**Tracked rescue robot with flippers**

**Who needs it and why**
- We search and inspect damaged buildings, and build our own field equipment.
- Crews need a remotely driven robot that goes in first, over stairs and rubble.
- One robot a year.

**Size and mass**
- Folded: at most 800 mm long and 650 mm wide, for the van and for doorways.
- At most 90 kg without payload; four people carry it.

**Driving**
- At least 0.4 m/s on the flat.
- Climbs 35° stairs with its payload, and stays put there if power fails.
- Climbs a single 200 mm step.
- Raises either end on its flippers, payload aboard.
- At least 25 mm clear under the belly, which must slide over rubble.
- A struck or jammed flipper must not break its drive.

**Payload and senses**
- Carries 10 kg of arm or supplies on our standard mount: four M8 screws on a 100 mm square.
- The operator sees in the dark, finds body heat, reads carbon dioxide, and can talk and listen, over our 5 GHz link.

**Power and safety**
- 24 V, about 1,150 W with every motor at full load, for 0.4 h.
- Charges from our lithium chargers, which have three-pole XLR plugs (IEC 61076-2-103).
- A stop button on the robot; a lost link also stops it.

**Environment**
- Indoors: dust, grit, damp floors. No rain or standing water.

**Cost**
- At most €12,000 for materials, bought parts and outside work, with no money for tooling.

**Who makes it**
- Our workshop has welding, printers, saws, mills, lathes and an electronics bench. Local firms cast, mould, grind, harden, coat, and cut and fold sheet. Standard parts come from distributors.

# The design

**What the stairs and the flippers ask for**

I allow 80 kg for the robot and 10 kg for its payload, so 90 × 9.81 = 883 N. On 35° stairs the slope takes 506 N. Rolling drag, at an assumed 0.15, adds 108 N. If the load bears where the cleats wrap a hub, 107 mm from its axis, each side needs 614 / 2 × 0.107 = 33 N m. Turning on the spot is harder. At a grip of 0.8 one side can drag 353 N, which is 38 N m, but only for seconds.

For the flippers, the hard case is lifting the front. With the centre of mass midway and the payload on the front deck, the moment about the rear hubs is 194.4 + 43.3 = 238 N m. With the flippers 60° down, the tips stand 634 mm from those hubs and carry 375 N. They also scrub along the floor, 309 mm below the pivot. The pair needs 375 × (0.139 + 0.8 × 0.309) = 145 N m. The body's tilt helps, and I leave it out.

**Two tracks, four flippers, four motors**

The hub axles stand 495 mm apart. The hubs measure 215 mm over their cleats, so the robot is 710 mm long with its flippers upright.

The 200 mm step sets the flippers' length. Flippers short enough to fold inward without meeting would have 180 mm arms, and would raise the hubs only 140 mm. I take 278 mm, which raises them 278 + 68 − 107 = 239 mm. The price is that front and rear flippers can collide when both fold inward. So the controller must let one pair fold inward only while the other stands upright or points outward, a rule still to be programmed: they then need 278 + 68 + 107 = 453 mm of the 495 between the axles.

Four separately driven flippers would adapt better to uneven rubble. But a flipper drive weighs nearly 9 kg without its shaft, and two more would bring 80 kg to about 97, over the limit. They would also strain the budget. So left and right flippers share a shaft, and there are two drives.

The flipper tracks need no motors either. At each corner a steel sleeve carries the main sprocket and the flipper sprocket, and the flipper shaft passes through it. No wire enters a flipper, so it can turn without end.

**Tracks without a mould**

A moulded rubber belt would run more quietly, but needs a mould for each width and pitch, for one robot a year. I use stock two-strand 06B roller chain with tabs. Pieces of 16 mm rubber hose are riveted across it, 364 in all, with a steel strip inside each to spread the rivets' pull. Worn cleats are replaced singly. Acetal guides carry the main tracks' lower runs, and an idler and a shoe lift the upper ones.

**Track drives**

Two 134 mm motors laid crosswise, nose to nose, take 268 mm, and there are 240 mm between the side frames. Staggered, they would take the bay that the batteries need. So each motor lies lengthwise inside its side frame and turns a bought 20:1 worm gearbox. A 13-to-39-tooth chain stage follows, for 60:1 in all.

At 3,000 rpm the hubs turn at 50 rpm, and the track runs at 56 × 9.525 mm × 50 / 60 = 0.44 m/s. The motor's 0.8 N m gives 0.8 × 60 × 0.71 = 34 N m per side, against the 33 needed. The current limit allows 40 N m for seconds, which covers turning. The gearbox then sees about 13 N m; it bears 26 briefly and 13 without end. It is small for this motor, so a thermistor has the current cut back. The drive chain pulls 40 / 0.0592 = 676 N, about a thirteenth of its breaking load.

This worm can run backward under load. A spring-applied brake of 0.6 N m on each motor holds 36 N m at the hub, and the stairs ask for 27.

The hub bearings are less comfortable. They sit 26 mm apart, and the flipper sprocket overhangs the outer one by 82 mm. With half the robot's weight on one flipper sprocket, that bearing carries 442 × 108 / 26 = 1.8 kN. A jammed flipper track is worse. With the 60 N m that a track motor could give for seconds, its chain would pull 706 N one way at a driven corner and the drive chain 1,014 N the other, and the inner bearing would carry (706 × 82 + 1,014 × 51) / 26 = 4.2 kN. A 6808 bears about 3.4 kN at rest, so such a jam would dent its races. Wider spacing would push the flippers outward. Instead, the track motors' current limit is set, at about 15 A, so that a stalled hub gives a measured 40 N m: the chains then load the bearing with 4.2 × 40 / 60 = 2.8 kN, or 3.1 with half the robot's weight (442 × 82 / 26 = 1.4 kN) across them, and turning still gets its 38 N m. Turning passes narrowly. The bearings are overloaded if the jammed flipper points up: its chain then pulls the way the floor pushes, and the outer one carries (471 + 442) × 108 / 26 = 3.8 kN. Stronger ones must be drawn before release. Turning, and a jam at speed with the rotor's momentum behind it, are to be tested.

**Flipper drives that give way**

A 180 W motor with a 20:1 planetary head drives a 40:1 worm pair. That gives 0.57 × 800 × 0.33 = 150 N m rated and 180 at the current limit, at 3.75 rpm: slow, and only just strong enough.

A blow must not overload the teeth. The bronze wheel is therefore gripped between two steel cones under disc springs, and slips at 220 N m. At 7.3 kN of spring force this needs a friction of about 0.08, so the nut is set by measured torque, in grease. The angle encoder reads the shaft itself, and a slip does not lose the position. The worm's lead angle of 4.8° may not lock, so a 0.3 N m brake holds 240 N m, more than the clutch passes.

If one flipper takes the whole 220 N m, the shaft's 22 mm end is weakest between its two keyseats. Counted as only a 15 mm round, it sees 332 MPa in shear. That calls for tempered 42CrMo4, which yields at about 430 in shear.

**Frame, belly and boxes**

The side frames are bolted from 20 mm aluminium profile. A welded frame would need machining afterwards for the bearings, and could not stretch. Here, shims at one upright on each side move it by up to 10 mm to tension the main chain. The deck and skid plate are slotted at the front to follow.

Plates are laser-cut aluminium, with their seats, grooves and threads machined. Hubs and shafts are turned, and all sprocket teeth but the pinion's are cut from wear plate. The worm cases are milled from block, since two castings would not repay a pattern. The electronics box, its lid and the sensor head's shell are printed in nylon, which allows bosses and tie points without a mould.

A 5 mm skid plate with sloped ends and sunk screws guards the belly. The batteries stand above it on 12 mm spacers. The electronics box stands on rubber mounts, and clears the cleats by only 4.5 mm at rest; the mounts' give and the chain's whip must still be set against that.

Two 24 V, 10 Ah packs hold 480 Wh. The motors draw 46 A, or 1,104 W, and the rest takes about 50 W, which leaves 0.42 h. Each pack feeds one track motor and one flipper motor. The stop button and a watchdog both act on the contactor's coil. When it opens, all four motors and their brakes lose power, and the brakes close.

**Building and servicing it**

The bulkheads, worm cases and deck go together first. Each finished side then slides onto the flipper shafts and is screwed to the bulkheads. Main tracks, flippers, box and head follow, and the packs with the skid plate come last. A flipper gearmotor comes off without opening its worm case, and the clutch is reset through the grease nipple's hole. The packs are charged in place; swapping them means removing the skid plate.

**Check against the brief**

- Folded size: met. 710 mm, or 720 with the chains taken up, by 573 mm over the end screws, against 800 by 650.
- Mass: 80 kg allowed, against 90; to be weighed. Handholds for the four carriers aren't in the model yet, and must be added.
- Speed: met, 0.44 m/s against 0.4.
- Stairs: 34 N m against 33 leaves almost nothing spare; to be tested. Any cut in current would stop the climb, so the gearbox's heating must be worked out first. Holding: met by calculation, 36 against 27.
- Step: the lift of 239 mm is enough; the climb is to be tested.
- Raising an end: 150 N m against 145 leaves little spare, though 180 is there for seconds; to be tested, once the true centre of mass is worked out.
- Belly: clearance met, 32 mm between the tracks against 25. Sliding over rubble is to be tested, since 35 mm on each side of the skid plate stays open; a wider plate must cover it.
- Struck flipper: the clutch slips at 220 N m; to be tested. Whether the wheel's teeth bear that is to be calculated. A flipper track that jams, at speed or not, can still dent a hub bearing until stronger ones are fitted; to be tested.
- Payload mount: met. The M8 screws enter 10 mm bars under the deck, and on one side must end there, since the worm case lies beneath.
- Running time: 0.42 h with new packs, against 0.4; to be tested. Capacity falls with age and at 23 A, so the packs' discharge curves must show whether larger ones are needed.
- Charging: the XLR socket fits the plugs. Each pack has its own plus pin in it, so the chargers' pin layout is to be checked. If they have one plus pin, the second pack needs its own socket.
- Senses and radio: fitted; ranges to be tested.
- Stop button: fitted. The stop on a lost link depends on the controller; to be tested.
- Dust: missed. The fan blows inward through a filter mat in its grille, since blowing outward it would draw unfiltered air in by the cable ways. But these ways are open, and dust still gets in there, above all when the fan stands still, so the box needs regular cleaning. They must be closed with foam round the cables, leaving one filtered outlet. Its size has to be worked out from the heat in the box and the fan's pressure; how warm the box then runs is to be tested.
- Grit and damp floors: not shown. The track motors sit inside the chain loops, and their protection class must be specified.
- Cost: not costed; quotes are needed before release. Stock chain, bought gearboxes, two flipper drives and mould-free parts serve it.

One more weak spot: the axle plates' grooves give the profile only 0.04 mm of room, less than profile varies, so some will need fitting by hand.

The model that follows still has the open cable ways, without foam or a filtered outlet. Please don't release it for building until they are closed, because dust could reach the electronics, nor until stronger hub bearings are drawn.

design.py (build123d, millimetres) builds the pieces and their assembly, and ends with product, the parts list, where each made piece names the folder of its shop programs. Its other words: bodies: what moves as one, the first standing still; joins: how the copies of a body hold; joints: a tree, each at 0 in the pose drawn; couples: gears, screws, belts and cables; order: each copy with the way it comes from, and how far; show: about six seconds of the product at work; carries: the load of its use; yearly: how many are made in a year; spec: the ratings, loads, sizes and flows of such a product; drives: what moves each axis; tools: tool points with their payload; harnesses: wires and cables with their ends, holds and runs, cut to length. Part 1 of 5:

FILE: design.py
"""Tracked rescue robot: two main tracks, and a tracked flipper at each corner.

The left side is the right side turned half round, and so is the rear flipper drive of the front one.
On a side, X runs along the track, Y up from the hub axes, and Z outward from the robot's middle.
"""

import functools
import math

from build123d import *


# Threads, screws and nuts (ISO 261, 273, 4762, 7380, 4017, 4032, 10511). Screws in metal go in with medium threadlocker.
THREAD_PITCH = {3: 0.5, 4: 0.7, 5: 0.8, 6: 1, 8: 1.25, 10: 1.5, 40: 1.5}
CLEAR = {3: 3.4, 4: 4.5, 5: 5.5, 6: 6.6, 8: 9, 10: 10.5}
CAP_HEAD_D = {3: 5.5, 4: 7, 5: 8.5, 6: 10}
BUTTON_HEAD_D = {3: 5.7, 4: 7.6, 5: 9.5, 6: 10.5, 8: 14}
HEX_HEAD_H = {5: 3.5, 8: 5.3}
SUNK_HEAD_RATIO = 2.24
NUT_FLATS = {5: 8, 8: 13, 10: 16}
NUT_H = {5: 4.7, 10: 5}
TAP_RUN_OUT = 3  # pitches drilled past a blind thread
LEAD_IN = 0.5
SLIP_FIT, BEARING_SLIP, BEARING_TIGHT, BUSH_TIGHT = 0.04, 0.025, 0.012, 0.08
PILOT_D, PILOT_DEPTH, BOSS_D = 2.3, 10, 8  # for 2.9 mm tapping screws
INSERT_D, INSERT_L = 5, 8  # M4 heat-set inserts

# Roller chain ISO 606 06B with K1 tabs, and its cleats
PITCH = 9.525
ROLLER_D = 6.35
INNER_WIDTH, STRAND_GAP = 5.72, 10.24
LINK_H, LINK_T = 8.2, 1.2
TAB_H, TAB_W, TAB_REACH = 6.5, 8, 19
RIVET_D, RIVET_SPAN, RIVET_HEAD_D, RIVET_HEAD_H = 3, 29.3, 5.5, 1
CLEAT_D, CLEAT_BORE, CLEAT_L, CLEAT_HOLE = 16, 10, 70, 3.2
STRIP_L, STRIP_W, STRIP_T, STRIP_SEAT = 50, 6, 2, 3.8
MAIN_LINKS, FLIPPER_LINKS, DRIVE_LINKS = 160, 102, 64

# Sprockets
HUB_TEETH, TIP_TEETH = 56, 30
DRIVE_TEETH, PINION_TEETH = 39, 13
HUB_R, TIP_R, DRIVE_R, PINION_R = (PITCH / 2 / math.sin(math.pi / n) for n in (HUB_TEETH, TIP_TEETH, DRIVE_TEETH, PINION_TEETH))
TOOTH_SEAT_R, TOOTH_TOP, TOOTH_BEVEL = 3.25, 3.5, 0.9
RING_T, RING_PLAY = 5, 0.3
SPOKES, SPOKE_W, WINDOW_R0, WINDOW_R1, WINDOW_CORNER = 6, 10, 41, 69, 6
HUB_D, HUB_FLANGE_D, HUB_CIRCLE, HUB_W = 52, 78, 66, 19
HUB_FLANGE_T = STRAND_GAP - RING_T
HUB_SHOULDER_D, HUB_SHOULDER_H = 44, 1  # abutment of a 6808, on its inner ring only
TIP_HUB_D, TIP_FLANGE_D, TIP_CIRCLE, TIP_HUB_W, TIP_HUB_BORE = 40, 67, 56, 30, 28

# Axes
BASE = (MAIN_LINKS - HUB_TEETH) / 2 * PITCH
ARM = 278
AXLE_HEIGHT = HUB_R + TAB_H + CLEAT_D
TRACK_Z, FLIPPER_Z = 130, 225
FRONT_ANGLE = 9 * 360 / HUB_TEETH
REAR_ANGLE = 6 * 360 / HUB_TEETH
FLAT_ANGLE = -8

# Bearings: bore, outside, width
HUB_BEARING = (40, 52, 7)  # 6808
TIP_BEARING = (12, 32, 10)  # 6201
SHAFT_BEARING = (25, 47, 12)  # 6005
WORM_BEARING = (17, 40, 12)  # 7203
ROLLER_BEARING = (5, 16, 5)  # 625
SHAFT_SEAL = (25, 35, 4)
HUB_SEAT_D, TIP_SEAT_D, SHAFT_SEAT_D = (size[1] - BEARING_TIGHT for size in (HUB_BEARING, TIP_BEARING, SHAFT_BEARING))  # ISO 286 M7

# Side frame of 20 x 20 profile with 6 mm slots
PROFILE, PROFILE_CORNER, PROFILE_CORE = 20, 1.5, 4.2
SLOT_MOUTH, SLOT_W, SLOT_FLOOR, SLOT_LIP, SLOT_WALL, SLOT_DEPTH = 6.2, 11, 5, 1.8, 3.5, 6.5
T_NUT_L, T_NUT_TOP, T_NUT_BOTTOM = 11, 0.6, 5.4
FRAME_L, FRAME_H = 276, 150
# Shims at each side's undriven upright set the main chains
# Deck and skid plate are slotted at the front to follow, for chains worn by 1.3%
SHIM_T, SHIM_W, TAKE_UP = 1, 19, 10
RAIL_L = FRAME_L - 2 * (PROFILE + SHIM_T)
UPRIGHT_X, RAIL_Y = (FRAME_L - PROFILE) / 2, (FRAME_H - PROFILE) / 2
FRAME_IN, FRAME_OUT = TRACK_Z - PROFILE / 2, TRACK_Z + PROFILE / 2
EDGE_THREAD, RAIL_THREAD, COUNTERBORE_D = 13, 22, 9.5
AXLE_PLATE_W, AXLE_PLATE_T, AXLE_PLATE_X = 64, 8, 113
AXLE_BOLT_X, AXLE_BOLT_Y, BULKHEAD_SCREW_Y = (UPRIGHT_X, 146), 21, 38
# The upright lies in a groove of each axle plate, which takes the moment; a dowel through all three sets the height
AXLE_GROOVE_W, AXLE_GROOVE_DEPTH, AXLE_PAD_L, AXLE_DOWEL = PROFILE + SLIP_FIT, 4, 41, (5, 35)
BOLT_SPACER_D, BOLT_SPACER_BORE, BOLT_SPACER_L = 10, 5.5, PROFILE - 2 * AXLE_GROOVE_DEPTH
AXLE_SEAT_DEPTH, AXLE_LIP_D = 6.5, 48

# Chain guide with its rollers; idler and shoe under the upper run
GUIDE_L, GUIDE_W, GUIDE_H, GUIDE_WEB, GUIDE_CHANNEL = 236, 46, 13, 5, 25
GUIDE_FLARE, GUIDE_FLARE_L, GUIDE_SCREW_PITCH, GUIDE_SCREW_WELL = 3, 15, 80, 10
# The chain's rollers run on two rails, and its link plates clear the web
GUIDE_RAIL_W, GUIDE_RAIL_H, GUIDE_NOSE_H, GUIDE_RAMP = RING_T, 6.7, 4, 30
ROLLERS, ROLLER_PITCH, ROLLER_DROP = 5, 50, 8.3
UPPER_LIFT = 14
IDLER_X = 68
IDLER_R = (ROLLER_BEARING[1] + ROLLER_D) / 2 + 0.1
IDLER_Y = HUB_R + UPPER_LIFT - IDLER_R
IDLER_SPACER_D, IDLER_SPACER_BORE, IDLER_SPACER_L = 8, 5.2, STRAND_GAP - ROLLER_BEARING[2]
BRACKET_T, BRACKET_L, BRACKET_H, BRACKET_TOP_L, BRACKET_SHOULDER = 2, 38, 24, 14, 10
BRACKET_W = 3 * IDLER_SPACER_L + 2 * ROLLER_BEARING[2] + 2 * BRACKET_T
BRACKET_SCREW_PITCH = 25
SHOE_X, SHOE_L, SHOE_R, SHOE_SCREW_PITCH = -65, 80, 150, 50
SHOE_H = HUB_R + UPPER_LIFT - LINK_H / 2 - 0.15 - FRAME_H / 2
SHOE_FLOOR = 6

# Track drive
GEARBOX_X, GEARBOX_L, GEARBOX_W, GEARBOX_BELOW, GEARBOX_ABOVE = 71.5, 70, 42, 35, 48
GEARBOX_CENTRES, GEARBOX_HUB_W, GEARBOX_BORE, GEARBOX_NECK = 25, 50, 12, 48
GEARBOX_FEET = (45, 34)  # size 025
GEARBOX_COVER_W, GEARBOX_COVER_T, GEARBOX_COVER_CORNER, GEARBOX_RIB = 48, 2.5, 7, 2
GEARBOX_SEAL_D, GEARBOX_SEAL_T = 38, 2
GEARBOX_FLANGE_T, GEARBOX_WORM_D, GEARBOX_HUB_D, GEARBOX_WHEEL_W = 6, 16, 20, 14
GEARBOX_WHEEL_D = 2 * GEARBOX_CENTRES - GEARBOX_WORM_D - 0.6
# The foot slides on the rail to set the drive chain: a dowel runs in the slot, and a spanner reaches its bolts from the side
FOOT_T, FOOT_L, FOOT_W, FOOT_BOLT_X = 6, 91, 46, (-47, -66, -85)
FOOT_DOWEL, FOOT_DOWEL_X = (6, 10), 30
GEARBOX_Y = PROFILE - FRAME_H / 2 + FOOT_T + GEARBOX_BELOW
MOTOR_D, MOTOR_BELL_D, MOTOR_FRONT_L, MOTOR_CAN_L, MOTOR_REAR_L = 79, 80, 30, 68, 36
MOTOR_PILOT_D, MOTOR_CIRCLE, MOTOR_SCREW_ANGLE, MOTOR_SHAFT_D, MOTOR_SHAFT_L = 50, 65, 25, 9, 20
MOTOR_L = MOTOR_FRONT_L + MOTOR_CAN_L + MOTOR_REAR_L
ARMATURE_D, BELL_WALL = 56, 4
TRACK_RATIO = 20
DRIVE_Z = 92
# The pinion is cut on its shaft, whose key lies wholly in the gearbox's hub
PINION_W, PINION_BOSS_D = TRACK_Z - GEARBOX_HUB_W / 2 - DRIVE_Z + RING_T / 2, 20
PINION_SHAFT_L, PINION_KEY_Z = GEARBOX_HUB_W + PINION_W - 0.5, PINION_W + GEARBOX_HUB_W / 2
PINION_WASHER = (4.3, 25, 1.5)

# Keys DIN 6885: width, height, length, depth in the shaft
HUB_KEY = (12, 6, 14, 3.9)  # low form with square ends, two to a sprocket
CAP_KEY = (6, 6, 28, 3.5)
CLUTCH_KEY = (8, 7, 50, 4)
COUPLING_KEY = (4, 4, 22, 2.5)
PINION_KEY = (4, 4, 45, 2.5)
KEY_TOP_PLAY, KEYSEAT_CORNER = 0.3, 2.5

# Hub sleeve, which joins main and flipper sprockets
SLEEVE_D, SLEEVE_BORE, SLEEVE_NECK_D, SLEEVE_FLANGE_T = HUB_BEARING[0], 26, HUB_SHOULDER_D, 8
LOCK_NUT_D, LOCK_NUT_T, RELIEF_D, RELIEF_W = 58, 9, 37.6, 3  # KM8, M40 x 1.5
SLEEVE_Z0 = DRIVE_Z - RING_T / 2
SLEEVE_SHOULDER = TRACK_Z - HUB_W / 2 - HUB_BEARING[2]
LOCK_NUT_Z = FLIPPER_Z + HUB_W / 2
SLEEVE_THREAD_Z = LOCK_NUT_Z - 0.5
SLEEVE_Z1 = LOCK_NUT_Z + LOCK_NUT_T + 0.5
HUB_KEY_Z = (TRACK_Z, FLIPPER_Z - 2)
SHAFT_BUSH_D, SHAFT_BUSH_L, SHAFT_BUSH_FLANGE_D, SHAFT_BUSH_FLANGE_T = 28, 21.5, 35, 1.5
SPACER_D, HUB_BORE = 45, SLEEVE_D + 2 * SLIP_FIT
SPACER_Z = TRACK_Z + HUB_W / 2 + HUB_BEARING[2]
SPACER_L = FLIPPER_Z - HUB_W / 2 - SPACER_Z

# Flipper
PLATE_W, PLATE_T, PLATE_GAP = 62, 6, 72
PLATE_END, PLATE_END_W, PLATE_TAPER_L = 30, 32, 24
PLATE_IN, PLATE_OUT = FLIPPER_Z - PLATE_GAP / 2, FLIPPER_Z + PLATE_GAP / 2
SLOT_BACK, SLOT_OUT = 6, 19
PLATE_BUSH_D, PLATE_BUSH_FLANGE_D, PLATE_BUSH_FLANGE_T, PLATE_BUSH_PLAY = 50, 56, 2, 0.16
WEB_X, WEB_L, WEB_T, WEB_SPAN, WEB_SCREW_PITCH, WEB_SLOT = 146, 110, 10, 44, 98, (64, 20)
POST_D, POST_PITCH = 12, 74
CAP_D, CAP_T = 61, 15
CAP_SPIGOT_D, CAP_CIRCLE, CAP_RECESS_D, CAP_THREAD = 36, 48, 29, 10
END_WASHER = (9, 28, 3)  # DIN 440
CAP_Z0 = SLEEVE_Z1 + SHAFT_BUSH_FLANGE_T + 1
CAP_Z = PLATE_OUT + PLATE_T
SHAFT_D, SHAFT_END_D, SHAFT_THREAD = SHAFT_BEARING[0], 22, 16
SHAFT_Z1 = CAP_Z + CAP_T - END_WASHER[2] - 0.5
CAP_KEY_Z = (CAP_Z0 + SHAFT_Z1) / 2
TUG_W, TUG_T, TUG_BACK, TUG_LEG_T, TUG_LEG_H, TUG_CORNER = 34, 4, 19, 6, 8, 4
KEEPER_T, KEEPER_SCREWS = 2.5, 24
TUG_LEG_X = PLATE_END + SLOT_BACK
TUG_SCREW_L = 30
TIP_AXLE_D, TIP_AXLE_L = TIP_BEARING[0] - BEARING_SLIP, PLATE_GAP + 2 * PLATE_T - 1
TIP_SPACER_D, TIP_SPACER_BORE = 18, 12.2
TIP_SPACER_L = (PLATE_GAP - TIP_HUB_W) / 2
TIP_MIDDLE_L = TIP_HUB_W - 2 * TIP_BEARING[2]

# Flipper worm drive, about the wheel's middle
WORM_OFFSET = 35
MODULE, WHEEL_TEETH, WHEEL_W, WHEEL_D, PRESSURE_ANGLE, BACKLASH = 2.5, 40, 22, 107, 20, 0.25
WORM_PITCH_D, WORM_L, WORM_NECK_D, WORM_SHOULDER, WORM_TAIL = 30, 40, 22, 42, 92
WORM_LEAD = math.pi * MODULE
WORM_TIP_D, WORM_ROOT_D = WORM_PITCH_D + 2 * MODULE, WORM_PITCH_D - 2.5 * MODULE
WORM_CENTRES = (MODULE * WHEEL_TEETH + WORM_PITCH_D) / 2
WORM_END, WORM_SEAT_D = WORM_SHOULDER + WORM_BEARING[2], WORM_BEARING[0] - BEARING_SLIP
# Slip clutch: two steel cones in the bronze wheel, made to run in its grease
CLUTCH_D, CONE_ANGLE, CONE_Z, CONE_T, CLUTCH_NOSE_D = 70, 10, 3, 12, 31
CONE_SMALL_D = CLUTCH_D - (WHEEL_W - 2 * CONE_Z) * math.tan(math.radians(CONE_ANGLE))
PRESSURE_PLATE_BORE, PRESSURE_TAB_W, PRESSURE_TAB_H = 40.4, 7.6, 2.5
CLUTCH_SLOT_W, CLUTCH_SLOT_DEPTH, CLUTCH_WEAR = 8, 2.8, 1
DISC_SPRING_D, DISC_SPRING_BORE, DISC_SPRING_T, DISC_SPRING_H = 80, 41, 3, 4.25  # DIN 2093 B 80, free height 5.3; two, rim to rim
CLUTCH_NUT_Z = CONE_Z + CONE_T + 2 * DISC_SPRING_H
CLUTCH_THREAD_Z0, CLUTCH_THREAD_Z1 = CLUTCH_NUT_Z - 2 * CLUTCH_WEAR - 0.5, CLUTCH_NUT_Z + LOCK_NUT_T + 0.5
BULKHEAD_T = 10
CASE_X0 = UPRIGHT_X + BULKHEAD_T / 2 - BASE / 2
CASE_HALF, CASE_TOP, CASE_CORNER, CASE_POCKET_D, CASE_NECK_BORE = 58, 88, 12, 110, 34
CASE_FLOOR, CASE_FACE, SEAL_WALL = -20, 35, 5
CASE_BACK = CASE_FLOOR - SHAFT_BEARING[2] - SEAL_WALL
CLUTCH_KEY_Z = (CASE_FLOOR + CASE_FACE) / 2 - WORM_OFFSET
CASE_RECESS, CASE_RECESS_AT, CASE_RECESS_DEPTH, CASE_RECESS_CORNER = (42, 48), (-85, -14), 31, 9
CASE_BOLTS = [(y, z) for y in (-48, 20) for z in (-25, 19)]
CASE_DOWELS = [(-48, -3), (20, -3)]
DOWEL_D, DOWEL_L, DOWEL_DEPTH = 6, 16, 10
COVER_T, COVER_BOSS_D, COVER_SPIGOT_H, COVER_SPIGOT_BORE, COVER_SCREWS = 6, 72, 2, 90, (100, 76)
COVER_H = SHAFT_BEARING[2] + SEAL_WALL
NIPPLE_THREAD_L = 5.5
WORM_CAP_W, WORM_CAP_T, WORM_CAP_BORE, WORM_CAP_CIRCLE = 46, 5, 34, 50
COUPLING_D, COUPLING_L, COUPLING_BORE, COUPLING_SCREW_AT = 26, 54, 12, -14
GEARHEAD_D, GEARHEAD_L, GEARHEAD_PILOT_D, GEARHEAD_PILOT_H, GEARHEAD_CIRCLE, GEARHEAD_SHAFT_L = 62, 60, 40, 5, 52, 39
ADAPTER, ADAPTER_T, ADAPTER_SCREWS, ADAPTER_SPIGOT_D, ADAPTER_SPIGOT_H, ADAPTER_BORE = (68, 62), 8, (56, 48), 38, 3, 32
FLIPPER_MOTOR_D, FLIPPER_MOTOR_L, FLIPPER_RATIO = 63, 112, 20
CARRIER_D, SUN_D, SMALL_ARMATURE_D = 48, 8, 44
FLIPPER_MOTOR_END = -GEARHEAD_L - FLIPPER_MOTOR_L
BRAKE_D, BRAKE_L = 40, 16
GEARHEAD_X = CASE_X0 - BULKHEAD_T - ADAPTER_T
COUPLING_KEY_END = 13
ENCODER_D, ENCODER_T, ENCODER_EARS = 56, 12, 72

# Ratings in rpm and N m. The drivers' current limits give the peaks, for seconds at a time
# A thermistor at each track motor's flange has the current cut back before motor or gearbox overheats
MOTOR_RPM = 3000
TRACK_MOTOR_TORQUE, TRACK_EFFICIENCY, TRACK_PEAK = 0.8, 0.71, 40  # a jam at 60 would dent a hub bearing
FLIPPER_MOTOR_TORQUE, FLIPPER_EFFICIENCY, FLIPPER_PEAK = 0.57, 0.33, 180
CLUTCH_SLIP = 220  # the nut is set, in grease, until a flipper gives at this measured torque
PAYLOAD_KG = 10

# Bulkheads, deck, skid plate, battery tray
DECK_Y, DECK_T, DECK_W, DECK_L, DECK_CORNER = 98, 3, 176, 516, 10
DECK_Z = AXLE_HEIGHT + DECK_Y + DECK_T
DECK_SCREW_SPAN, SKID_SCREW_SPAN = 152, 116
SKID_L, SKID_W, SKID_T, SKID_RAMP, SKID_RAMP_L, SKID_RECESS_D, SKID_RECESS = 310, 170, 5, 25, 26, 10.5, 3
BULKHEAD_FOOT = FRAME_H / 2 - SKID_T
PLATE_NOTCH, CHAIN_NOTCH, NOTCH_TOP, NOTCH_BOTTOM, NOTCH_CORNER = 100, 74, 33, -50, 3
BULKHEAD_WINDOW, BULKHEAD_WINDOW_AT = (44, 50), (36, 56)
ARM_MOUNT, ARM_MOUNT_X = 100, 194
BEARER_L, BEARER_W, BEARER_T, BEARER_SCREW_Y, BEARER_DECK_Y = 140, 20, DECK_Y - CASE_TOP, (11, 62), -30
BEARER_X = (ARM_MOUNT_X + ARM_MOUNT / 2, ARM_MOUNT_X - ARM_MOUNT / 2)
GROMMET_HOLE, GROMMET_BORE, GROMMET_X, GROMMET_Y = 50, 44, 92, -46
TRAY_L, TRAY_T, TRAY_H, TRAY_SIDE_L, TRAY_STOP_W, TRAY_STOP_H, TRAY_BOLTS = 190, 3, 60, 150, 36, 28, (170, 90)
PACK_L, PACK_W, PACK_H, PACK_EDGE, PACK_PLAY, PAD_T = 136, 75, 70, 4, 0.2, 3
PACK_Y, TRAY_W = (PACK_W + PAD_T) / 2, 2 * (PACK_W + PACK_PLAY + TRAY_T) + PAD_T
TRAY_STOP_SPAN = PACK_L + 2 * (PACK_PLAY + TRAY_T)
STRAP_W, STRAP_T = 25, 1.5
SKID_Z = AXLE_HEIGHT - FRAME_H / 2
TRAY_Z = SKID_Z + SKID_T + BOLT_SPACER_L + TRAY_T  # a dent in the skid plate reaches neither straps nor cells

# White box, about the middle of its underside
BOX_L, BOX_W, BOX_H, BOX_WALL, BOX_CORNER, BOX_X = 244, 200, 99, 3, 8, -133
LID_H, LID_T, LID_EDGE, LID_LIP = 10, 5, 6, 3
LID_POST_D, LID_SCREWS = 12, (BOX_L - 16, BOX_W - 16)
LID_SCREW_HOLE, LID_COUNTERBORE = 5, 9  # M4 button heads, with room for lid and box to shrink unequally
MOUNT_D, MOUNT_H, MOUNT_THREAD, MOUNTS, MOUNT_WASHER = 20, 25, 6, (218, 154), (6.4, 12, 1.6)
BOX_Z = DECK_Z + MOUNT_H
FAN, FAN_T, FAN_HOLES, FAN_X, FAN_Z = 80, 25, 71.5, -62, 44  # standard 80 mm fan
FAN_HUB_D, FAN_HOLE_D, GUARD_T, GUARD_RINGS = 34, 4.3, 2, (20, 34, 48, 62)
GRILLE, GRILLE_H, GRILLE_RIM, GRILLE_BAR, GRILLE_HUB_D = 86, 12, 4, 3.5, 16
GRILLE_BOSS_D, GRILLE_COUNTERBORE, GRILLE_SEAT = 14, 10, 4
RED_L, RED_W, RED_H, RED_X, RED_Z, RED_SCREWS, RED_EAR_D = 90, 68, 15, 60, 38, (70, 80), 11
RED_SIDE_EAR, RED_WELL_D, RED_WELL_Y = (7, 26), 8, -29
HATCH = (70, 48)
WIRE_WINDOW, WIRE_WINDOW_Z, DATA_WINDOW, DATA_WINDOW_AT = (160, 50), 35, (56, 20), (0, 82)
STOP_HOLE, STOP_AT, REAR_HOLE_D, REAR_HOLE_AT = 22.5, (-38, 70), 34, (8, 72)  # 22 mm control station hole
STOP_TRAVEL, STOP_COLLAR_D, STOP_COLLAR_H, STOP_BODY_L, STOP_THREAD, STOP_THREAD_L = 4, 30, 12, 36, 22, 12
REAR_WALL, REAR_WALL_W = 5, 160
TIE_TONGUE, TIE_BARB = (8, 4, 14), (11, 4, 2)
WINDOW_TIE_Y, FLOOR_TIE_ANGLES, REAR_TIE_ANGLES = (-62, -40, 36), (180, 0), (0, 120, 240)
STAND_H = 8
BOARD_L, BOARD_W, BOARD_T, BOARD_HOLES, BOARD_AT = 108, 68, 1.6, (100, 60), (-60, -30)
DRIVER_L, DRIVER_W, DRIVER_H, DRIVER_BASE_T, DRIVER_HOLES = 70, 78, 24, 3, (56, 70)
DRIVER_AT = [(40, -46), (-66, 47)]
COMPUTER, COMPUTER_AT, COMPUTER_HOLES = (90, 56, 28), (20, 60), (70, 36)
RADIO, RADIO_AT, RADIO_HOLES = (96, 72, 26), (-86, 54), (32, 40)
ANTENNA_X, ANTENNA_L, ANTENNA_LEAN = (-118, -129), (204, 150), 6

# Blue sensor head, about the middle of its underside
HEAD_L, HEAD_W, HEAD_H, HEAD_WALL, HEAD_X = 136, 116, 48, 3, -211
HEAD_BAND, HEAD_STEP, HEAD_CORNER, HEAD_EDGE = 28, 2, 7, 3
HEAD_Z = BOX_Z + BOX_H + LID_H
HEAD_PANEL, HEAD_OPENING, HEAD_PANEL_SCREWS = (78, 100), (74, 80), (64, 90)
HEAD_SCREWS, HEAD_SCREWS_X = (48, 64), 2
STATUS_WINDOW, STATUS_Z, VENT, VENT_Z = (72, 16), 32, (72, 17), 14
LAMP_D, LAMP_SPAN, CAMERA_Z, THERMAL_Z = 39, 70, 34, 13
SENSOR_STUD, STUD_L = 10, 12
SPEAKER, SPEAKER_AT, SPEAKER_HOLES = (32, 32, 22), (2, 22), 42
GAS_SENSOR, GAS_AT, GAS_HOLES = (24, 20, 10), (2, -20), 34
HEAD_CABLE_SLOT = (44, 18)

# Switchgear on the deck
ISOLATOR, ISOLATOR_AT = (44, 66, 28), (86, 40)
CONTACTOR, CONTACTOR_AT = (44, 58, 46), (30, 46)
MINUS_BLOCK, MINUS_BLOCK_AT = (18, 55, 16), (36, -30)
CHARGE_SOCKET, CHARGE_SOCKET_AT = (24, 32, 28), (121, 44)
XLR_SHELL_D, XLR_INSERT_D, XLR_DEPTH, XLR_PIN_D, XLR_CIRCLE = 19.2, 15.7, 14, 2.5, 8  # IEC 61076-2-103, three poles
EAR, EAR_T = 9, 3

# Cable tie mounts; on a bulkhead two for motor leads and two for signals
TIE_MOUNT, TIE_MOUNT_H = 19, 5
TIE_MOUNTS, BOX_TIE_MOUNTS = [(-46, -26), (22, -26), (-36, 5), (22, 5)], [(88, 7), (22, 7)]
RAIL_TIE_X, CASE_TIE_AT, HEAD_TIE_X = -95, (-88, 20), -47

# Turns that point a piece's Z along another axis
FLIP, UP, DOWN, FORE, AFT = Rot(180, 0, 0), Rot(-90, 0, 0), Rot(90, 0, 0), Rot(0, 90, 0), Rot(0, -90, 0)
ACROSS, ABOUT = Rot(0, 0, 90), Rot(0, 0, 180)
ON_FLOOR = (Align.CENTER, Align.CENTER, Align.MIN)


# Patterns

def grid(dx, dy, z=0):
    return [Pos(x * dx / 2, y * dy / 2, z) for x in (-1, 1) for y in (-1, 1)]


def row(pitch, count=2, z=0):
    return [Pos((k - (count - 1) / 2) * pitch, 0, z) for k in range(count)]


def bolt_circle(d, count, z=0, start=0):
    return [Rot(0, 0, start + 360 * k / count) * Pos(d / 2, 0, z) for k in range(count)]


def both_ends(length):
    return [turn * Pos(0, 0, length / 2) for turn in (Rot(), FLIP)]


def within(frame, places):
    return [frame * place for place in places]


def turned(places, turn):
    return [place * turn for place in places]


# Hole patterns that pieces, screws and programs share; each place's Z points out of its hole
RAIL_ENDS = both_ends(RAIL_L)
UPRIGHT_AXLE_HOLES, UPRIGHT_BULKHEAD_HOLES = ([Pos(0, -PROFILE / 2, s * z) * DOWN for s in (-1, 1)] for z in (AXLE_BOLT_Y, BULKHEAD_SCREW_Y))
UPRIGHT_RAIL_HOLES = [Pos(PROFILE / 2, 0, s * RAIL_Y) * FORE for s in (-1, 1)]
UPRIGHT_DOWEL_HOLE, AXLE_DOWEL_HOLE = Pos(0, -PROFILE / 2) * DOWN, Pos(UPRIGHT_X - BASE / 2, 0, AXLE_PLATE_T)
AXLE_PLATE_HOLES = [Pos(x - BASE / 2, s * AXLE_BOLT_Y, AXLE_PLATE_T + AXLE_GROOVE_DEPTH) for x in AXLE_BOLT_X for s in (-1, 1)]
GUIDE_HOLES = row(GUIDE_SCREW_PITCH, 3, GUIDE_WEB)
GUIDE_ROLLER_HOLES = within(Pos(0, GUIDE_W / 2, ROLLER_DROP) * UP, row(ROLLER_PITCH, ROLLERS))
CLEAT_HOLES = [Pos(0, -CLEAT_D / 2, s * RIVET_SPAN / 2) * DOWN for s in (-1, 1)]
STRIP_HOLES = row(RIVET_SPAN, 2, STRIP_T)
SHOE_HOLES = within(Pos(0, 0, PROFILE / 2) * DOWN, row(SHOE_SCREW_PITCH))
SLEEVE_HOLES = turned(bolt_circle(HUB_CIRCLE, 6, SLEEVE_Z0 + RING_T, 30), FLIP)
WEB_HOLES = [p for turn in (UP, DOWN) for p in within(Pos(0, 0, WEB_T / 2) * turn, row(WEB_SCREW_PITCH, 2, PLATE_GAP / 2))]
POST_ENDS = both_ends(PLATE_GAP)
PLATE_HOLES = within(Pos(WEB_X, 0), grid(WEB_SCREW_PITCH, WEB_SPAN) + row(POST_PITCH))
CAP_HOLES = turned(bolt_circle(CAP_CIRCLE, 6, 0, 30), FLIP)
TUG_HOLE = Pos(TUG_LEG_X + TUG_LEG_T, 0, TUG_T + PLATE_T / 2) * FORE
KEEPER_HOLES = grid(KEEPER_SCREWS, KEEPER_SCREWS)
SHAFT_ENDS = both_ends(2 * SHAFT_Z1)
MOTOR_HOLES = [Rot(0, 0, a + s * MOTOR_SCREW_ANGLE) * Pos(MOTOR_CIRCLE / 2, 0) for a in (0, 180) for s in (-1, 1)]
GEARBOX_INPUT = Pos(-GEARBOX_NECK, GEARBOX_CENTRES, 0) * FORE
GEARBOX_FEET_HOLES = within(DOWN, grid(*GEARBOX_FEET, GEARBOX_BELOW))
GEARBOX_SEAL_SEAT = Pos(0, 0, GEARBOX_W / 2 + GEARBOX_COVER_T)
FOOT_DOWEL_HOLE, FOOT_BOLT_HOLES = Pos(FOOT_DOWEL_X, 0, FOOT_T), [Pos(x, 0, FOOT_T) for x in FOOT_BOLT_X]
WORM_AXIS = Pos(0, WORM_CENTRES, 0) * FORE
CASE_COVER_HOLES = grid(*COVER_SCREWS, CASE_FACE)
CASE_BOLT_HOLES = [Pos(CASE_X0, y, z) * AFT for y, z in CASE_BOLTS]
CASE_DOWEL_HOLES = [Pos(CASE_X0, y, z) * AFT for y, z in CASE_DOWELS]
CASE_CAP_HOLES = within(WORM_AXIS, bolt_circle(WORM_CAP_CIRCLE, 4, CASE_HALF, 45))
CASE_ENCODER_HOLES = within(Pos(0, 0, CASE_BACK) * FLIP * Rot(0, 0, 90), row(ENCODER_EARS))
CASE_BEARER_HOLES = [Pos(x - BASE / 2, CASE_TOP, WORM_OFFSET - y) * UP for x in BEARER_X for y in BEARER_SCREW_Y]
BEARER_HOLES, BEARER_DECK_HOLE = [Pos(0, y, BEARER_T) for y in BEARER_SCREW_Y], Pos(0, BEARER_DECK_Y, BEARER_T)
BEARER_ARM_HOLES = within(ACROSS, row(ARM_MOUNT, 2, BEARER_T))
DECK_FRONT_HOLES = grid(2 * UPRIGHT_X, DECK_SCREW_SPAN)[2:]
DECK_REAR_HOLES = within(ABOUT, [*DECK_FRONT_HOLES, Pos(BEARER_X[0], BEARER_DECK_Y)])
SKID_FRONT_HOLES = grid(2 * UPRIGHT_X, SKID_SCREW_SPAN)[2:]
# With the nipple out, a pin through this hole holds the clutch nut by a slot, and turning the flippers sets the clutch
GREASE_HOLE = Pos(LOCK_NUT_D / 2, 0, COVER_H)
COUPLING_HOLE = Pos(0, COUPLING_D / 2, COUPLING_SCREW_AT) * UP
GEARHEAD_HOLES = within(FLIP, bolt_circle(GEARHEAD_CIRCLE, 4, 0, 45))
ADAPTER_SEAT = Pos(-WORM_OFFSET, WORM_CENTRES, BULKHEAD_T)
BULKHEAD_BOLT_HOLES = [Pos(z - WORM_OFFSET, y, BULKHEAD_T) for y, z in CASE_BOLTS]
BULKHEAD_DOWEL_HOLES = [Pos(z - WORM_OFFSET, y, BULKHEAD_T) for y, z in CASE_DOWELS]
BULKHEAD_EDGE_HOLES = within(Pos(0, 0, BULKHEAD_T / 2), [
    *[Pos(0, s * BULKHEAD_SCREW_Y) * turn * Pos(0, 0, FRAME_IN) for turn in (FORE, AFT) for s in (-1, 1)],
    *within(UP, row(DECK_SCREW_SPAN, 2, DECK_Y)), *within(DOWN, row(SKID_SCREW_SPAN, 2, BULKHEAD_FOOT))])

# Faces of the white box and the head, with Z pointing out of them
FAN_FACE = Pos(FAN_X, -BOX_W / 2, FAN_Z) * DOWN
RED_FACE = Pos(RED_X, -BOX_W / 2, RED_Z) * DOWN
RED_HOLES = [*within(Pos(0, RED_SCREWS[1] / 2), row(RED_SCREWS[0])), *row(RED_L + RED_SIDE_EAR[0]), Pos(0, RED_WELL_Y)]
STOP_FACE = Pos(-BOX_L / 2, *STOP_AT) * AFT
REAR_HOLE, FLOOR_HOLE = Pos(-BOX_L / 2, *REAR_HOLE_AT) * AFT * Rot(0, 0, -90), Pos(-GROMMET_X - BOX_X, -GROMMET_Y) * FLIP
# Roots of the tongues on the rims of the cable ways, to which the bundles are tied; Y points into the wall
WINDOW_TIES = [Pos(BOX_L / 2, y, WIRE_WINDOW_Z + WIRE_WINDOW[1] / 2) * FORE * ACROSS for y in WINDOW_TIE_Y]
FLOOR_TIES = [FLOOR_HOLE * Rot(0, 0, angle) * Pos(0, GROMMET_HOLE / 2) for angle in FLOOR_TIE_ANGLES]
REAR_TIES = [REAR_HOLE * Rot(0, 0, angle) * Pos(0, REAR_HOLE_D / 2) for angle in REAR_TIE_ANGLES]
COMPUTER_FACE = Pos(COMPUTER_AT[0], BOX_W / 2 - BOX_WALL, COMPUTER_AT[1]) * DOWN
RADIO_FACE = Pos(RADIO_AT[0], BOX_W / 2, RADIO_AT[1]) * UP
BOARD_STANDS = within(Pos(*BOARD_AT), grid(*BOARD_HOLES, BOX_WALL + STAND_H))
DRIVER_STANDS = [p for at in DRIVER_AT for p in within(Pos(*at), grid(*DRIVER_HOLES, BOX_WALL + STAND_H))]
LAMP_FACES = [Pos(HEAD_L / 2, s * LAMP_SPAN / 2, HEAD_H / 2) * FORE for s in (-1, 1)]
CAMERA_FACE, THERMAL_FACE = (Pos(HEAD_L / 2, 0, z) * FORE for z in (CAMERA_Z, THERMAL_Z))
HEAD_FEET = within(Pos(HEAD_SCREWS_X, 0), grid(*HEAD_SCREWS))
HEAD_STANDS = [p for at, span in ((SPEAKER_AT, SPEAKER_HOLES), (GAS_AT, GAS_HOLES)) for p in within(Pos(*at), row(span, 2, HEAD_WALL + STAND_H))]
SWITCHGEAR_HOLES = [p for at, size in ((ISOLATOR_AT, ISOLATOR), (CONTACTOR_AT, CONTACTOR), (MINUS_BLOCK_AT, MINUS_BLOCK), (CHARGE_SOCKET_AT, CHARGE_SOCKET))
                    for p in within(Pos(*at) * Rot(0, 0, 90), row(size[1] + EAR))]


# Features, used inside BuildPart

def barrel(d, z0, z1, mode=Mode.ADD):
    with Locations((0, 0, (z0 + z1) / 2)):
        Cylinder(d / 2, abs(z1 - z0), mode=mode)


def bore(d, z0, z1):
    barrel(d, z0, z1, Mode.SUBTRACT)


def drill(d, depth, places):
    with Locations(*places):
        bore(d, -depth, 0)


def tap(m, depth, places):
    """Blind tapped holes."""
    drill(m, depth, places)
    drill(m - THREAD_PITCH[m], depth + TAP_RUN_OUT * THREAD_PITCH[m], places)


def countersink(m, depth, places):
    """Clearance holes for ISO 10642 heads."""
    drill(CLEAR[m], depth, places)
    r = SUNK_HEAD_RATIO * m / 2
    with Locations(*places):
        Cone(0, r, r, align=(Align.CENTER, Align.CENTER, Align.MAX), mode=Mode.SUBTRACT)


def lead_in(part, *rims, size=LEAD_IN):
    """Chamfers the round edges about Z that are given as (diameter, height)."""
    rounds = [e for e in part.edges().filter_by(GeomType.CIRCLE)
              if any(abs(2 * e.radius - d) < 1e-3 and (e.arc_center - Vector(0, 0, z)).length < 1e-3 for d, z in rims)]
    chamfer(rounds, size)


def key_place(key, shaft_d, z):
    """The floor of a keyseat on the +X side of a shaft."""
    return Pos(shaft_d / 2 - key[3], 0, z) * FORE


def key_outline(key):
    with BuildSketch() as outline:
        SlotOverall(key[2], key[0])
    return outline.sketch


def keyseat_outline(key):
    """A round-ended key fills its seat; a square-ended one lies between the cutter's corners."""
    return rounded_sketch(key[2] + 2 * KEYSEAT_CORNER, key[0], KEYSEAT_CORNER) if key == HUB_KEY else key_outline(key)


def keyseat(key, shaft_d, z, turn=0):
    extrude(Rot(0, 0, turn) * key_place(key, shaft_d, z) * keyseat_outline(key), key[1], mode=Mode.SUBTRACT)


def keyway_top(key, shaft_d):
    return shaft_d / 2 - key[3] + key[1] + KEY_TOP_PLAY


def keyway(key, shaft_d, z0, z1, count=1):
    with Locations(*bolt_circle(0, count, z0)):
        Box(keyway_top(key, shaft_d), key[0], z1 - z0, align=(Align.MIN, Align.CENTER, Align.MIN), mode=Mode.SUBTRACT)


def bevel_teeth(pitch_r):
    """Both sides of a sprocket's teeth taper from the pitch circle outward, to lead the chain on."""
    r, rise = pitch_r + 2 * TOOTH_TOP, 2 * TOOTH_BEVEL
    with BuildSketch(Plane.XZ) as wedges:
        Polygon((pitch_r, 0), (r, 0), (r, rise), align=None)
        Polygon((pitch_r, RING_T), (r, RING_T - rise), (r, RING_T), align=None)
    revolve(wedges.sketch, mode=Mode.SUBTRACT)


def screw_bosses(places, height):
    with Locations(*places):
        barrel(BOSS_D, -height, 0)
    drill(PILOT_D, PILOT_DEPTH, places)


def polar(r, angle):
    return Vector(r * math.cos(angle), r * math.sin(angle))


# Sketches

@functools.cache
def profile_sketch():
    top = PROFILE / 2
    half = [(top, SLOT_MOUTH), (top - SLOT_LIP, SLOT_MOUTH), (top - SLOT_LIP, SLOT_W), (top - SLOT_WALL, SLOT_W), (top - SLOT_DEPTH, SLOT_FLOOR)]
    with BuildSketch() as profile:
        RectangleRounded(PROFILE, PROFILE, PROFILE_CORNER)
        with PolarLocations(0, 4):
            Polygon(*[(x, w / 2) for x, w in half], *[(x, -w / 2) for x, w in half[::-1]], align=None, mode=Mode.SUBTRACT)
        Circle(PROFILE_CORE / 2, mode=Mode.SUBTRACT)
    return profile.sketch


def toothed_sketch(tooth, count):
    with BuildSketch() as wheel:
        add(Face(Wire([Rot(0, 0, 360 * k / count) * edge for k in range(count) for edge in tooth.edges()])))
    return wheel.sketch


@functools.cache
def sprocket_sketch(teeth):
    """Teeth for 06B chain, with a roller seat on +X; each flank is an arc about the next roller."""
    step = math.tau / teeth
    r = PITCH / 2 / math.sin(step / 2)
    top, flank = r + TOOTH_TOP, PITCH - TOOTH_SEAT_R
    corner = math.acos((r * r + top * top - flank * flank) / (2 * r * top))
    before, seat, after = (polar(r, n * step) for n in (-1, 0, 1))
    chord = (after - seat) / PITCH
    rise, fall = polar(top, step - corner), polar(top, corner)
    with BuildLine() as tooth:
        ThreePointArc(seat + (before - seat) * (TOOTH_SEAT_R / PITCH), polar(r - TOOTH_SEAT_R, 0), seat + chord * TOOTH_SEAT_R)
        RadiusArc(seat + chord * TOOTH_SEAT_R, rise, -flank)
        Line(rise, fall)
        RadiusArc(fall, seat + chord * flank, -flank)
    return toothed_sketch(tooth, teeth)


def flipper_plate_sketch():
    end = ARM + PLATE_END
    half = [(0, PLATE_W / 2), (end - PLATE_TAPER_L, PLATE_W / 2), (end, PLATE_END_W / 2)]
    with BuildSketch() as plate:
        Polygon(*[(x, -y) for x, y in half], *half[::-1], align=None)
        fillet(plate.vertices().group_by(Axis.X)[1], PLATE_W / 2)
        Circle(PLATE_W / 2)
        with Locations((ARM + (SLOT_OUT - SLOT_BACK) / 2, 0)):
            SlotCenterToCenter(SLOT_OUT + SLOT_BACK, TIP_BEARING[0] + RING_PLAY, mode=Mode.SUBTRACT)
    return plate.sketch


def take_up_sketch(d, sliding, fixed=()):
    """Slots for the screws that move forward with the front bulkhead, and holes for those that stay."""
    with BuildSketch() as holes:
        with Locations(*within(Pos(TAKE_UP / 2 - SHIM_T, 0), sliding)):
            SlotCenterToCenter(TAKE_UP + 2 * SHIM_T, d)
        for place in fixed:
            with Locations(place):
                Circle(d / 2)
    return holes.sketch


def channel_sketch(width, height, t):
    """A sheet bent to a U, with an inner radius of one thickness."""
    with BuildSketch(Plane.YZ) as channel:
        with Locations((0, height)):
            RectangleRounded(width, 2 * height, 2 * t)
            RectangleRounded(width - 2 * t, 2 * (height - t), t, mode=Mode.SUBTRACT)
            Rectangle(width, height, align=(Align.CENTER, Align.MIN), mode=Mode.SUBTRACT)
    return channel.sketch


# Chain loops

def chain_pins(wheels, links):
    """The pins of a chain round wheels (x, y, pitch radius), anticlockwise; the first wheel has a seat on +X."""
    pairs = list(zip(wheels, wheels[1:] + wheels[:1]))
    leaves = [math.atan2(b[1] - a[1], b[0] - a[0]) - math.acos((a[2] - b[2]) / math.dist(a[:2], b[:2])) for a, b in pairs]
    runs = [[Vector(x, y) + polar(r, angle) for x, y, r in pair] for pair, angle in zip(pairs, leaves)]
    steps = [2 * math.asin(PITCH / 2 / r) for _, _, r in wheels]
    wraps = [(leaves[k] - leaves[k - 1]) % math.tau / step for k, step in enumerate(steps)]
    lengths = [(b - a).length for a, b in runs]
    spare = links - sum(wraps) - lengths[-1] / PITCH
    spans = [spare * length / sum(lengths[:-1]) for length in lengths[:-1]] + [lengths[-1] / PITCH]
    pins, along = [], (1e-6 - leaves[-1] / steps[0]) % 1
    for k, ((x, y, r), (a, b), span) in enumerate(zip(wheels, runs, spans)):
        while along < wraps[k] + span:
            on_wheel = Vector(x, y) + polar(r, leaves[k - 1] + along * steps[k])
            pins.append(on_wheel if along < wraps[k] else a + (b - a) * ((along - wraps[k]) / span))
            along += 1
        along -= wraps[k] + span
    return pins[:links]


def link_places(pins):
    """Each link's middle, with Y pointing out of the loop."""
    return [Pos((a + b) / 2) * Rot(0, 0, math.degrees(math.atan2(a.Y - b.Y, a.X - b.X))) for a, b in zip(pins, pins[1:] + pins[:1])]


def meshed(x, y, pins):
    """The place of the small sprocket of a loop, turned so that a seat takes the farthest pin."""
    pin = max(pins, key=lambda p: p.length)
    return Pos(x, y) * Rot(0, 0, math.degrees(math.atan2(pin.Y - y, pin.X - x)))


SHOE_PATH_R = SHOE_R + HUB_R + UPPER_LIFT - FRAME_H / 2 - SHOE_H
MAIN_PINS = chain_pins([(BASE / 2, 0, HUB_R), (IDLER_X, IDLER_Y, IDLER_R), (SHOE_X, HUB_R + UPPER_LIFT - SHOE_PATH_R, SHOE_PATH_R), (-BASE / 2, 0, HUB_R)], MAIN_LINKS)
FLIPPER_PINS = chain_pins([(0, 0, HUB_R), (ARM, 0, TIP_R)], FLIPPER_LINKS)
DRIVE_PINS = chain_pins([(0, 0, DRIVE_R), (GEARBOX_X - BASE / 2, GEARBOX_Y, PINION_R)], DRIVE_LINKS)


# Chassis

def make_rail():
    with BuildPart() as rail:
        extrude(profile_sketch(), RAIL_L / 2, both=True)
        drill(5, RAIL_THREAD, RAIL_ENDS)
    return rail.part


def make_upright():
    """Counterbored, so that the screws' heads bear on its core."""
    with BuildPart() as upright:
        extrude(profile_sketch(), FRAME_H / 2, both=True)
        drill(CLEAR[5], PROFILE, UPRIGHT_AXLE_HOLES + UPRIGHT_BULKHEAD_HOLES + UPRIGHT_RAIL_HOLES)
        drill(COUNTERBORE_D, SLOT_DEPTH, UPRIGHT_BULKHEAD_HOLES + UPRIGHT_RAIL_HOLES)
        drill(AXLE_DOWEL[0], PROFILE, [UPRIGHT_DOWEL_HOLE])
    return upright.part


def make_frame_shim():
    """Forked, to slide in round a slackened screw."""
    with BuildPart() as shim:
        with BuildSketch():
            RectangleRounded(SHIM_W, SHIM_W, PROFILE_CORNER)
            with Locations((SHIM_W / 2, 0)):
                SlotCenterToCenter(SHIM_W, CLEAR[5], mode=Mode.SUBTRACT)
        extrude(amount=SHIM_T)
    return shim.part


def axle_plate_sketch():
    with BuildSketch() as plate:
        Rectangle(BASE / 2 - AXLE_PLATE_X, AXLE_PLATE_W, align=(Align.MAX, Align.CENTER))
        fillet(plate.vertices().group_by(Axis.X)[0], NOTCH_CORNER)
        Circle(AXLE_PLATE_W / 2)
    return plate.sketch


def make_axle_plate():
    top = AXLE_PLATE_T + AXLE_GROOVE_DEPTH
    with BuildPart() as plate:
        extrude(axle_plate_sketch(), top)
        with Locations((AXLE_PLATE_X + AXLE_PAD_L - BASE / 2, 0, AXLE_PLATE_T)):
            Box(BASE, 2 * AXLE_PLATE_W, AXLE_GROOVE_DEPTH, align=(Align.MIN, Align.CENTER, Align.MIN), mode=Mode.SUBTRACT)
        with Locations(AXLE_DOWEL_HOLE):
            Box(AXLE_GROOVE_W, AXLE_PLATE_W, AXLE_GROOVE_DEPTH, align=ON_FLOOR, mode=Mode.SUBTRACT)
        bore(AXLE_LIP_D, 0, AXLE_PLATE_T)
        bore(HUB_SEAT_D, AXLE_PLATE_T - AXLE_SEAT_DEPTH, AXLE_PLATE_T)
        lead_in(plate, (HUB_SEAT_D, AXLE_PLATE_T))
        drill(CLEAR[5], top, AXLE_PLATE_HOLES)
        drill(AXLE_DOWEL[0], AXLE_PLATE_T, [AXLE_DOWEL_HOLE])
    return plate.part


def make_bolt_spacer():
    return tube(BOLT_SPACER_D, BOLT_SPACER_BORE, BOLT_SPACER_L)

def bulkhead_sketch(side=FRAME_IN):
    """Notched on both sides for the axle plate, the drive chain and the encoder's cable."""
    half = [(side, -BULKHEAD_FOOT), (side, -NOTCH_TOP), (PLATE_NOTCH, -NOTCH_TOP), (PLATE_NOTCH, NOTCH_BOTTOM), (CHAIN_NOTCH, NOTCH_BOTTOM),
            (CHAIN_NOTCH, NOTCH_TOP), (side, NOTCH_TOP), (side, FRAME_H / 2), (DECK_W / 2, FRAME_H / 2), (DECK_W / 2, DECK_Y)]
    with BuildSketch() as plate:
        Polygon(*half, *[(-x, y) for x, y in half[::-1]], align=None)
        fillet(plate.vertices().filter_by(lambda v: abs(v.X) < FRAME_IN - 1), NOTCH_CORNER)
        with Locations(BULKHEAD_WINDOW_AT):
            RectangleRounded(*BULKHEAD_WINDOW, BULKHEAD_T, mode=Mode.SUBTRACT)
    return plate.sketch


def make_bulkhead():
    with BuildPart() as bulkhead:
        extrude(bulkhead_sketch(), BULKHEAD_T)
        drill(ADAPTER_SPIGOT_D, BULKHEAD_T, [ADAPTER_SEAT])
        drill(5, BULKHEAD_T, within(ADAPTER_SEAT, grid(*ADAPTER_SCREWS)))
        drill(CLEAR[6], BULKHEAD_T, BULKHEAD_BOLT_HOLES)
        drill(DOWEL_D, BULKHEAD_T, BULKHEAD_DOWEL_HOLES)
        tap(5, EDGE_THREAD, BULKHEAD_EDGE_HOLES)
    return bulkhead.part


def deck_sketch():
    with BuildSketch() as deck:
        RectangleRounded(DECK_L, DECK_W, DECK_CORNER)
        add(take_up_sketch(CLEAR[5], DECK_FRONT_HOLES, DECK_REAR_HOLES), mode=Mode.SUBTRACT)
        with Locations(*within(Pos(BOX_X, 0), grid(*MOUNTS))):
            Circle(CLEAR[6] / 2, mode=Mode.SUBTRACT)
        add(take_up_sketch(CLEAR[8], within(Pos(ARM_MOUNT_X, 0), grid(ARM_MOUNT, ARM_MOUNT))), mode=Mode.SUBTRACT)
        with Locations((GROMMET_X, GROMMET_Y), (-GROMMET_X, -GROMMET_Y)):
            Circle(GROMMET_HOLE / 2, mode=Mode.SUBTRACT)
    return deck.sketch


def make_deck():
    with BuildPart() as deck:
        extrude(deck_sketch(), DECK_T)
        drill(3, DECK_T, within(Pos(0, 0, DECK_T), SWITCHGEAR_HOLES))
    return deck.part


def make_deck_bearer():
    """Lies across a worm case under the deck's end, and takes the arm's screws."""
    with BuildPart() as bearer:
        Box(BEARER_W, BEARER_L, BEARER_T, align=ON_FLOOR)
        countersink(5, BEARER_T, BEARER_HOLES)
        drill(8, BEARER_T, BEARER_ARM_HOLES)
        drill(5, BEARER_T, [BEARER_DECK_HOLE])
    return bearer.part


def skid_holes_sketch(d):
    return take_up_sketch(d, SKID_FRONT_HOLES, within(ABOUT, SKID_FRONT_HOLES) + grid(*TRAY_BOLTS))


def make_skid_plate():
    """Smooth below, with its screws' heads sunk; both ends slope up to the worm cases."""
    with BuildPart() as skid:
        Box(SKID_L / 2, SKID_W, SKID_T, align=(Align.MIN, Align.CENTER, Align.MIN))
        revolve(skid.faces().sort_by(Axis.X)[-1], Axis((SKID_L / 2, 0, 2 * SKID_T), (0, -1, 0)), SKID_RAMP)
        extrude(skid.faces().sort_by(Axis.X)[-1], SKID_RAMP_L)
        mirror(about=Plane.YZ)
        extrude(skid_holes_sketch(CLEAR[5]), SKID_T, mode=Mode.SUBTRACT)
        extrude(skid_holes_sketch(SKID_RECESS_D), SKID_RECESS, mode=Mode.SUBTRACT)
    return skid.part


def tray_holes_sketch():
    """Bolt holes, slots for the straps, and a notch round each end stop."""
    with BuildSketch() as holes:
        with Locations(*grid(*TRAY_BOLTS)):
            Circle(CLEAR[5] / 2)
        with Locations(*grid(PACK_L + 2 * TRAY_T, 2 * PACK_Y)):
            RectangleRounded(2 * TRAY_T, STRAP_W + 2 * STRAP_T, STRAP_T)
        with Locations(*row(TRAY_L)):
            Rectangle(TRAY_L - TRAY_STOP_SPAN + 6 * TRAY_T, TRAY_STOP_W + 2 * TRAY_T)
    return holes.sketch


def tray_floor_sketch():
    with BuildSketch() as floor:
        RectangleRounded(TRAY_L, TRAY_W - 6 * TRAY_T, 2 * TRAY_T)
    return floor.sketch


def make_battery_tray():
    with BuildPart() as tray:
        extrude(tray_floor_sketch(), TRAY_T)
        extrude(channel_sketch(TRAY_W, TRAY_H, TRAY_T), TRAY_SIDE_L / 2, both=True)
        extrude(tray_holes_sketch(), TRAY_T, mode=Mode.SUBTRACT)
        extrude(ACROSS * channel_sketch(TRAY_STOP_SPAN, TRAY_STOP_H, TRAY_T), TRAY_STOP_W / 2, both=True)
    return tray.part


def make_battery_pad():
    with BuildPart() as pad:
        with BuildSketch():
            RectangleRounded(PACK_L - 2 * PACK_EDGE, PACK_H - 2 * PACK_EDGE, PACK_EDGE)
        extrude(amount=PAD_T)
    return pad.part


# Main tracks

def guide_channel_sketch():
    half = [(-GUIDE_L / 2, GUIDE_CHANNEL / 2 + GUIDE_FLARE), (GUIDE_FLARE_L - GUIDE_L / 2, GUIDE_CHANNEL / 2)]
    half += [(-x, y) for x, y in half[::-1]]
    with BuildSketch(Plane.XY.offset(GUIDE_WEB)) as channel:
        Polygon(*[(x, -y) for x, y in half], *half[::-1], align=None)
    return channel.sketch


def guide_rails_sketch():
    with BuildSketch() as rails:
        with GridLocations(0, STRAND_GAP, 1, 2):
            Rectangle(GUIDE_L, GUIDE_RAIL_W)
    return rails.sketch


def guide_ramps():
    """Foot and top of the slope at each end, as x and z."""
    run = (GUIDE_H - GUIDE_NOSE_H) / math.tan(math.radians(GUIDE_RAMP))
    return [[(s * GUIDE_L / 2, GUIDE_NOSE_H), (s * (GUIDE_L / 2 - run), GUIDE_H)] for s in (1, -1)]


def make_chain_guide():
    with BuildPart() as guide:
        Box(GUIDE_L, GUIDE_W, GUIDE_H, align=ON_FLOOR)
        extrude(guide_channel_sketch(), GUIDE_H, mode=Mode.SUBTRACT)
        extrude(guide_rails_sketch(), GUIDE_RAIL_H)
        with BuildSketch(Plane.XZ):
            for foot, top in guide_ramps():
                Polygon(foot, (foot[0], GUIDE_H), top, align=None)
        extrude(amount=GUIDE_W, both=True, mode=Mode.SUBTRACT)
        with Locations(*turned(GUIDE_HOLES, Pos(0, 0, (GUIDE_SCREW_WELL - 4 * SUNK_HEAD_RATIO) / 2))):
            CounterSinkHole(CLEAR[4] / 2, GUIDE_SCREW_WELL / 2, counter_sink_angle=90)
        drill(5, (GUIDE_W - GUIDE_CHANNEL) / 2, GUIDE_ROLLER_HOLES)
    return guide.part


def shoe_sketch():
    with BuildSketch() as shoe:
        Rectangle(SHOE_L, SHOE_L, align=(Align.CENTER, Align.MIN))
        with Locations((0, SHOE_H - SHOE_R)):
            Circle(SHOE_R, mode=Mode.INTERSECT)
        fillet(shoe.vertices().group_by(Axis.Y)[-1], SHOE_FLOOR)
    return shoe.sketch
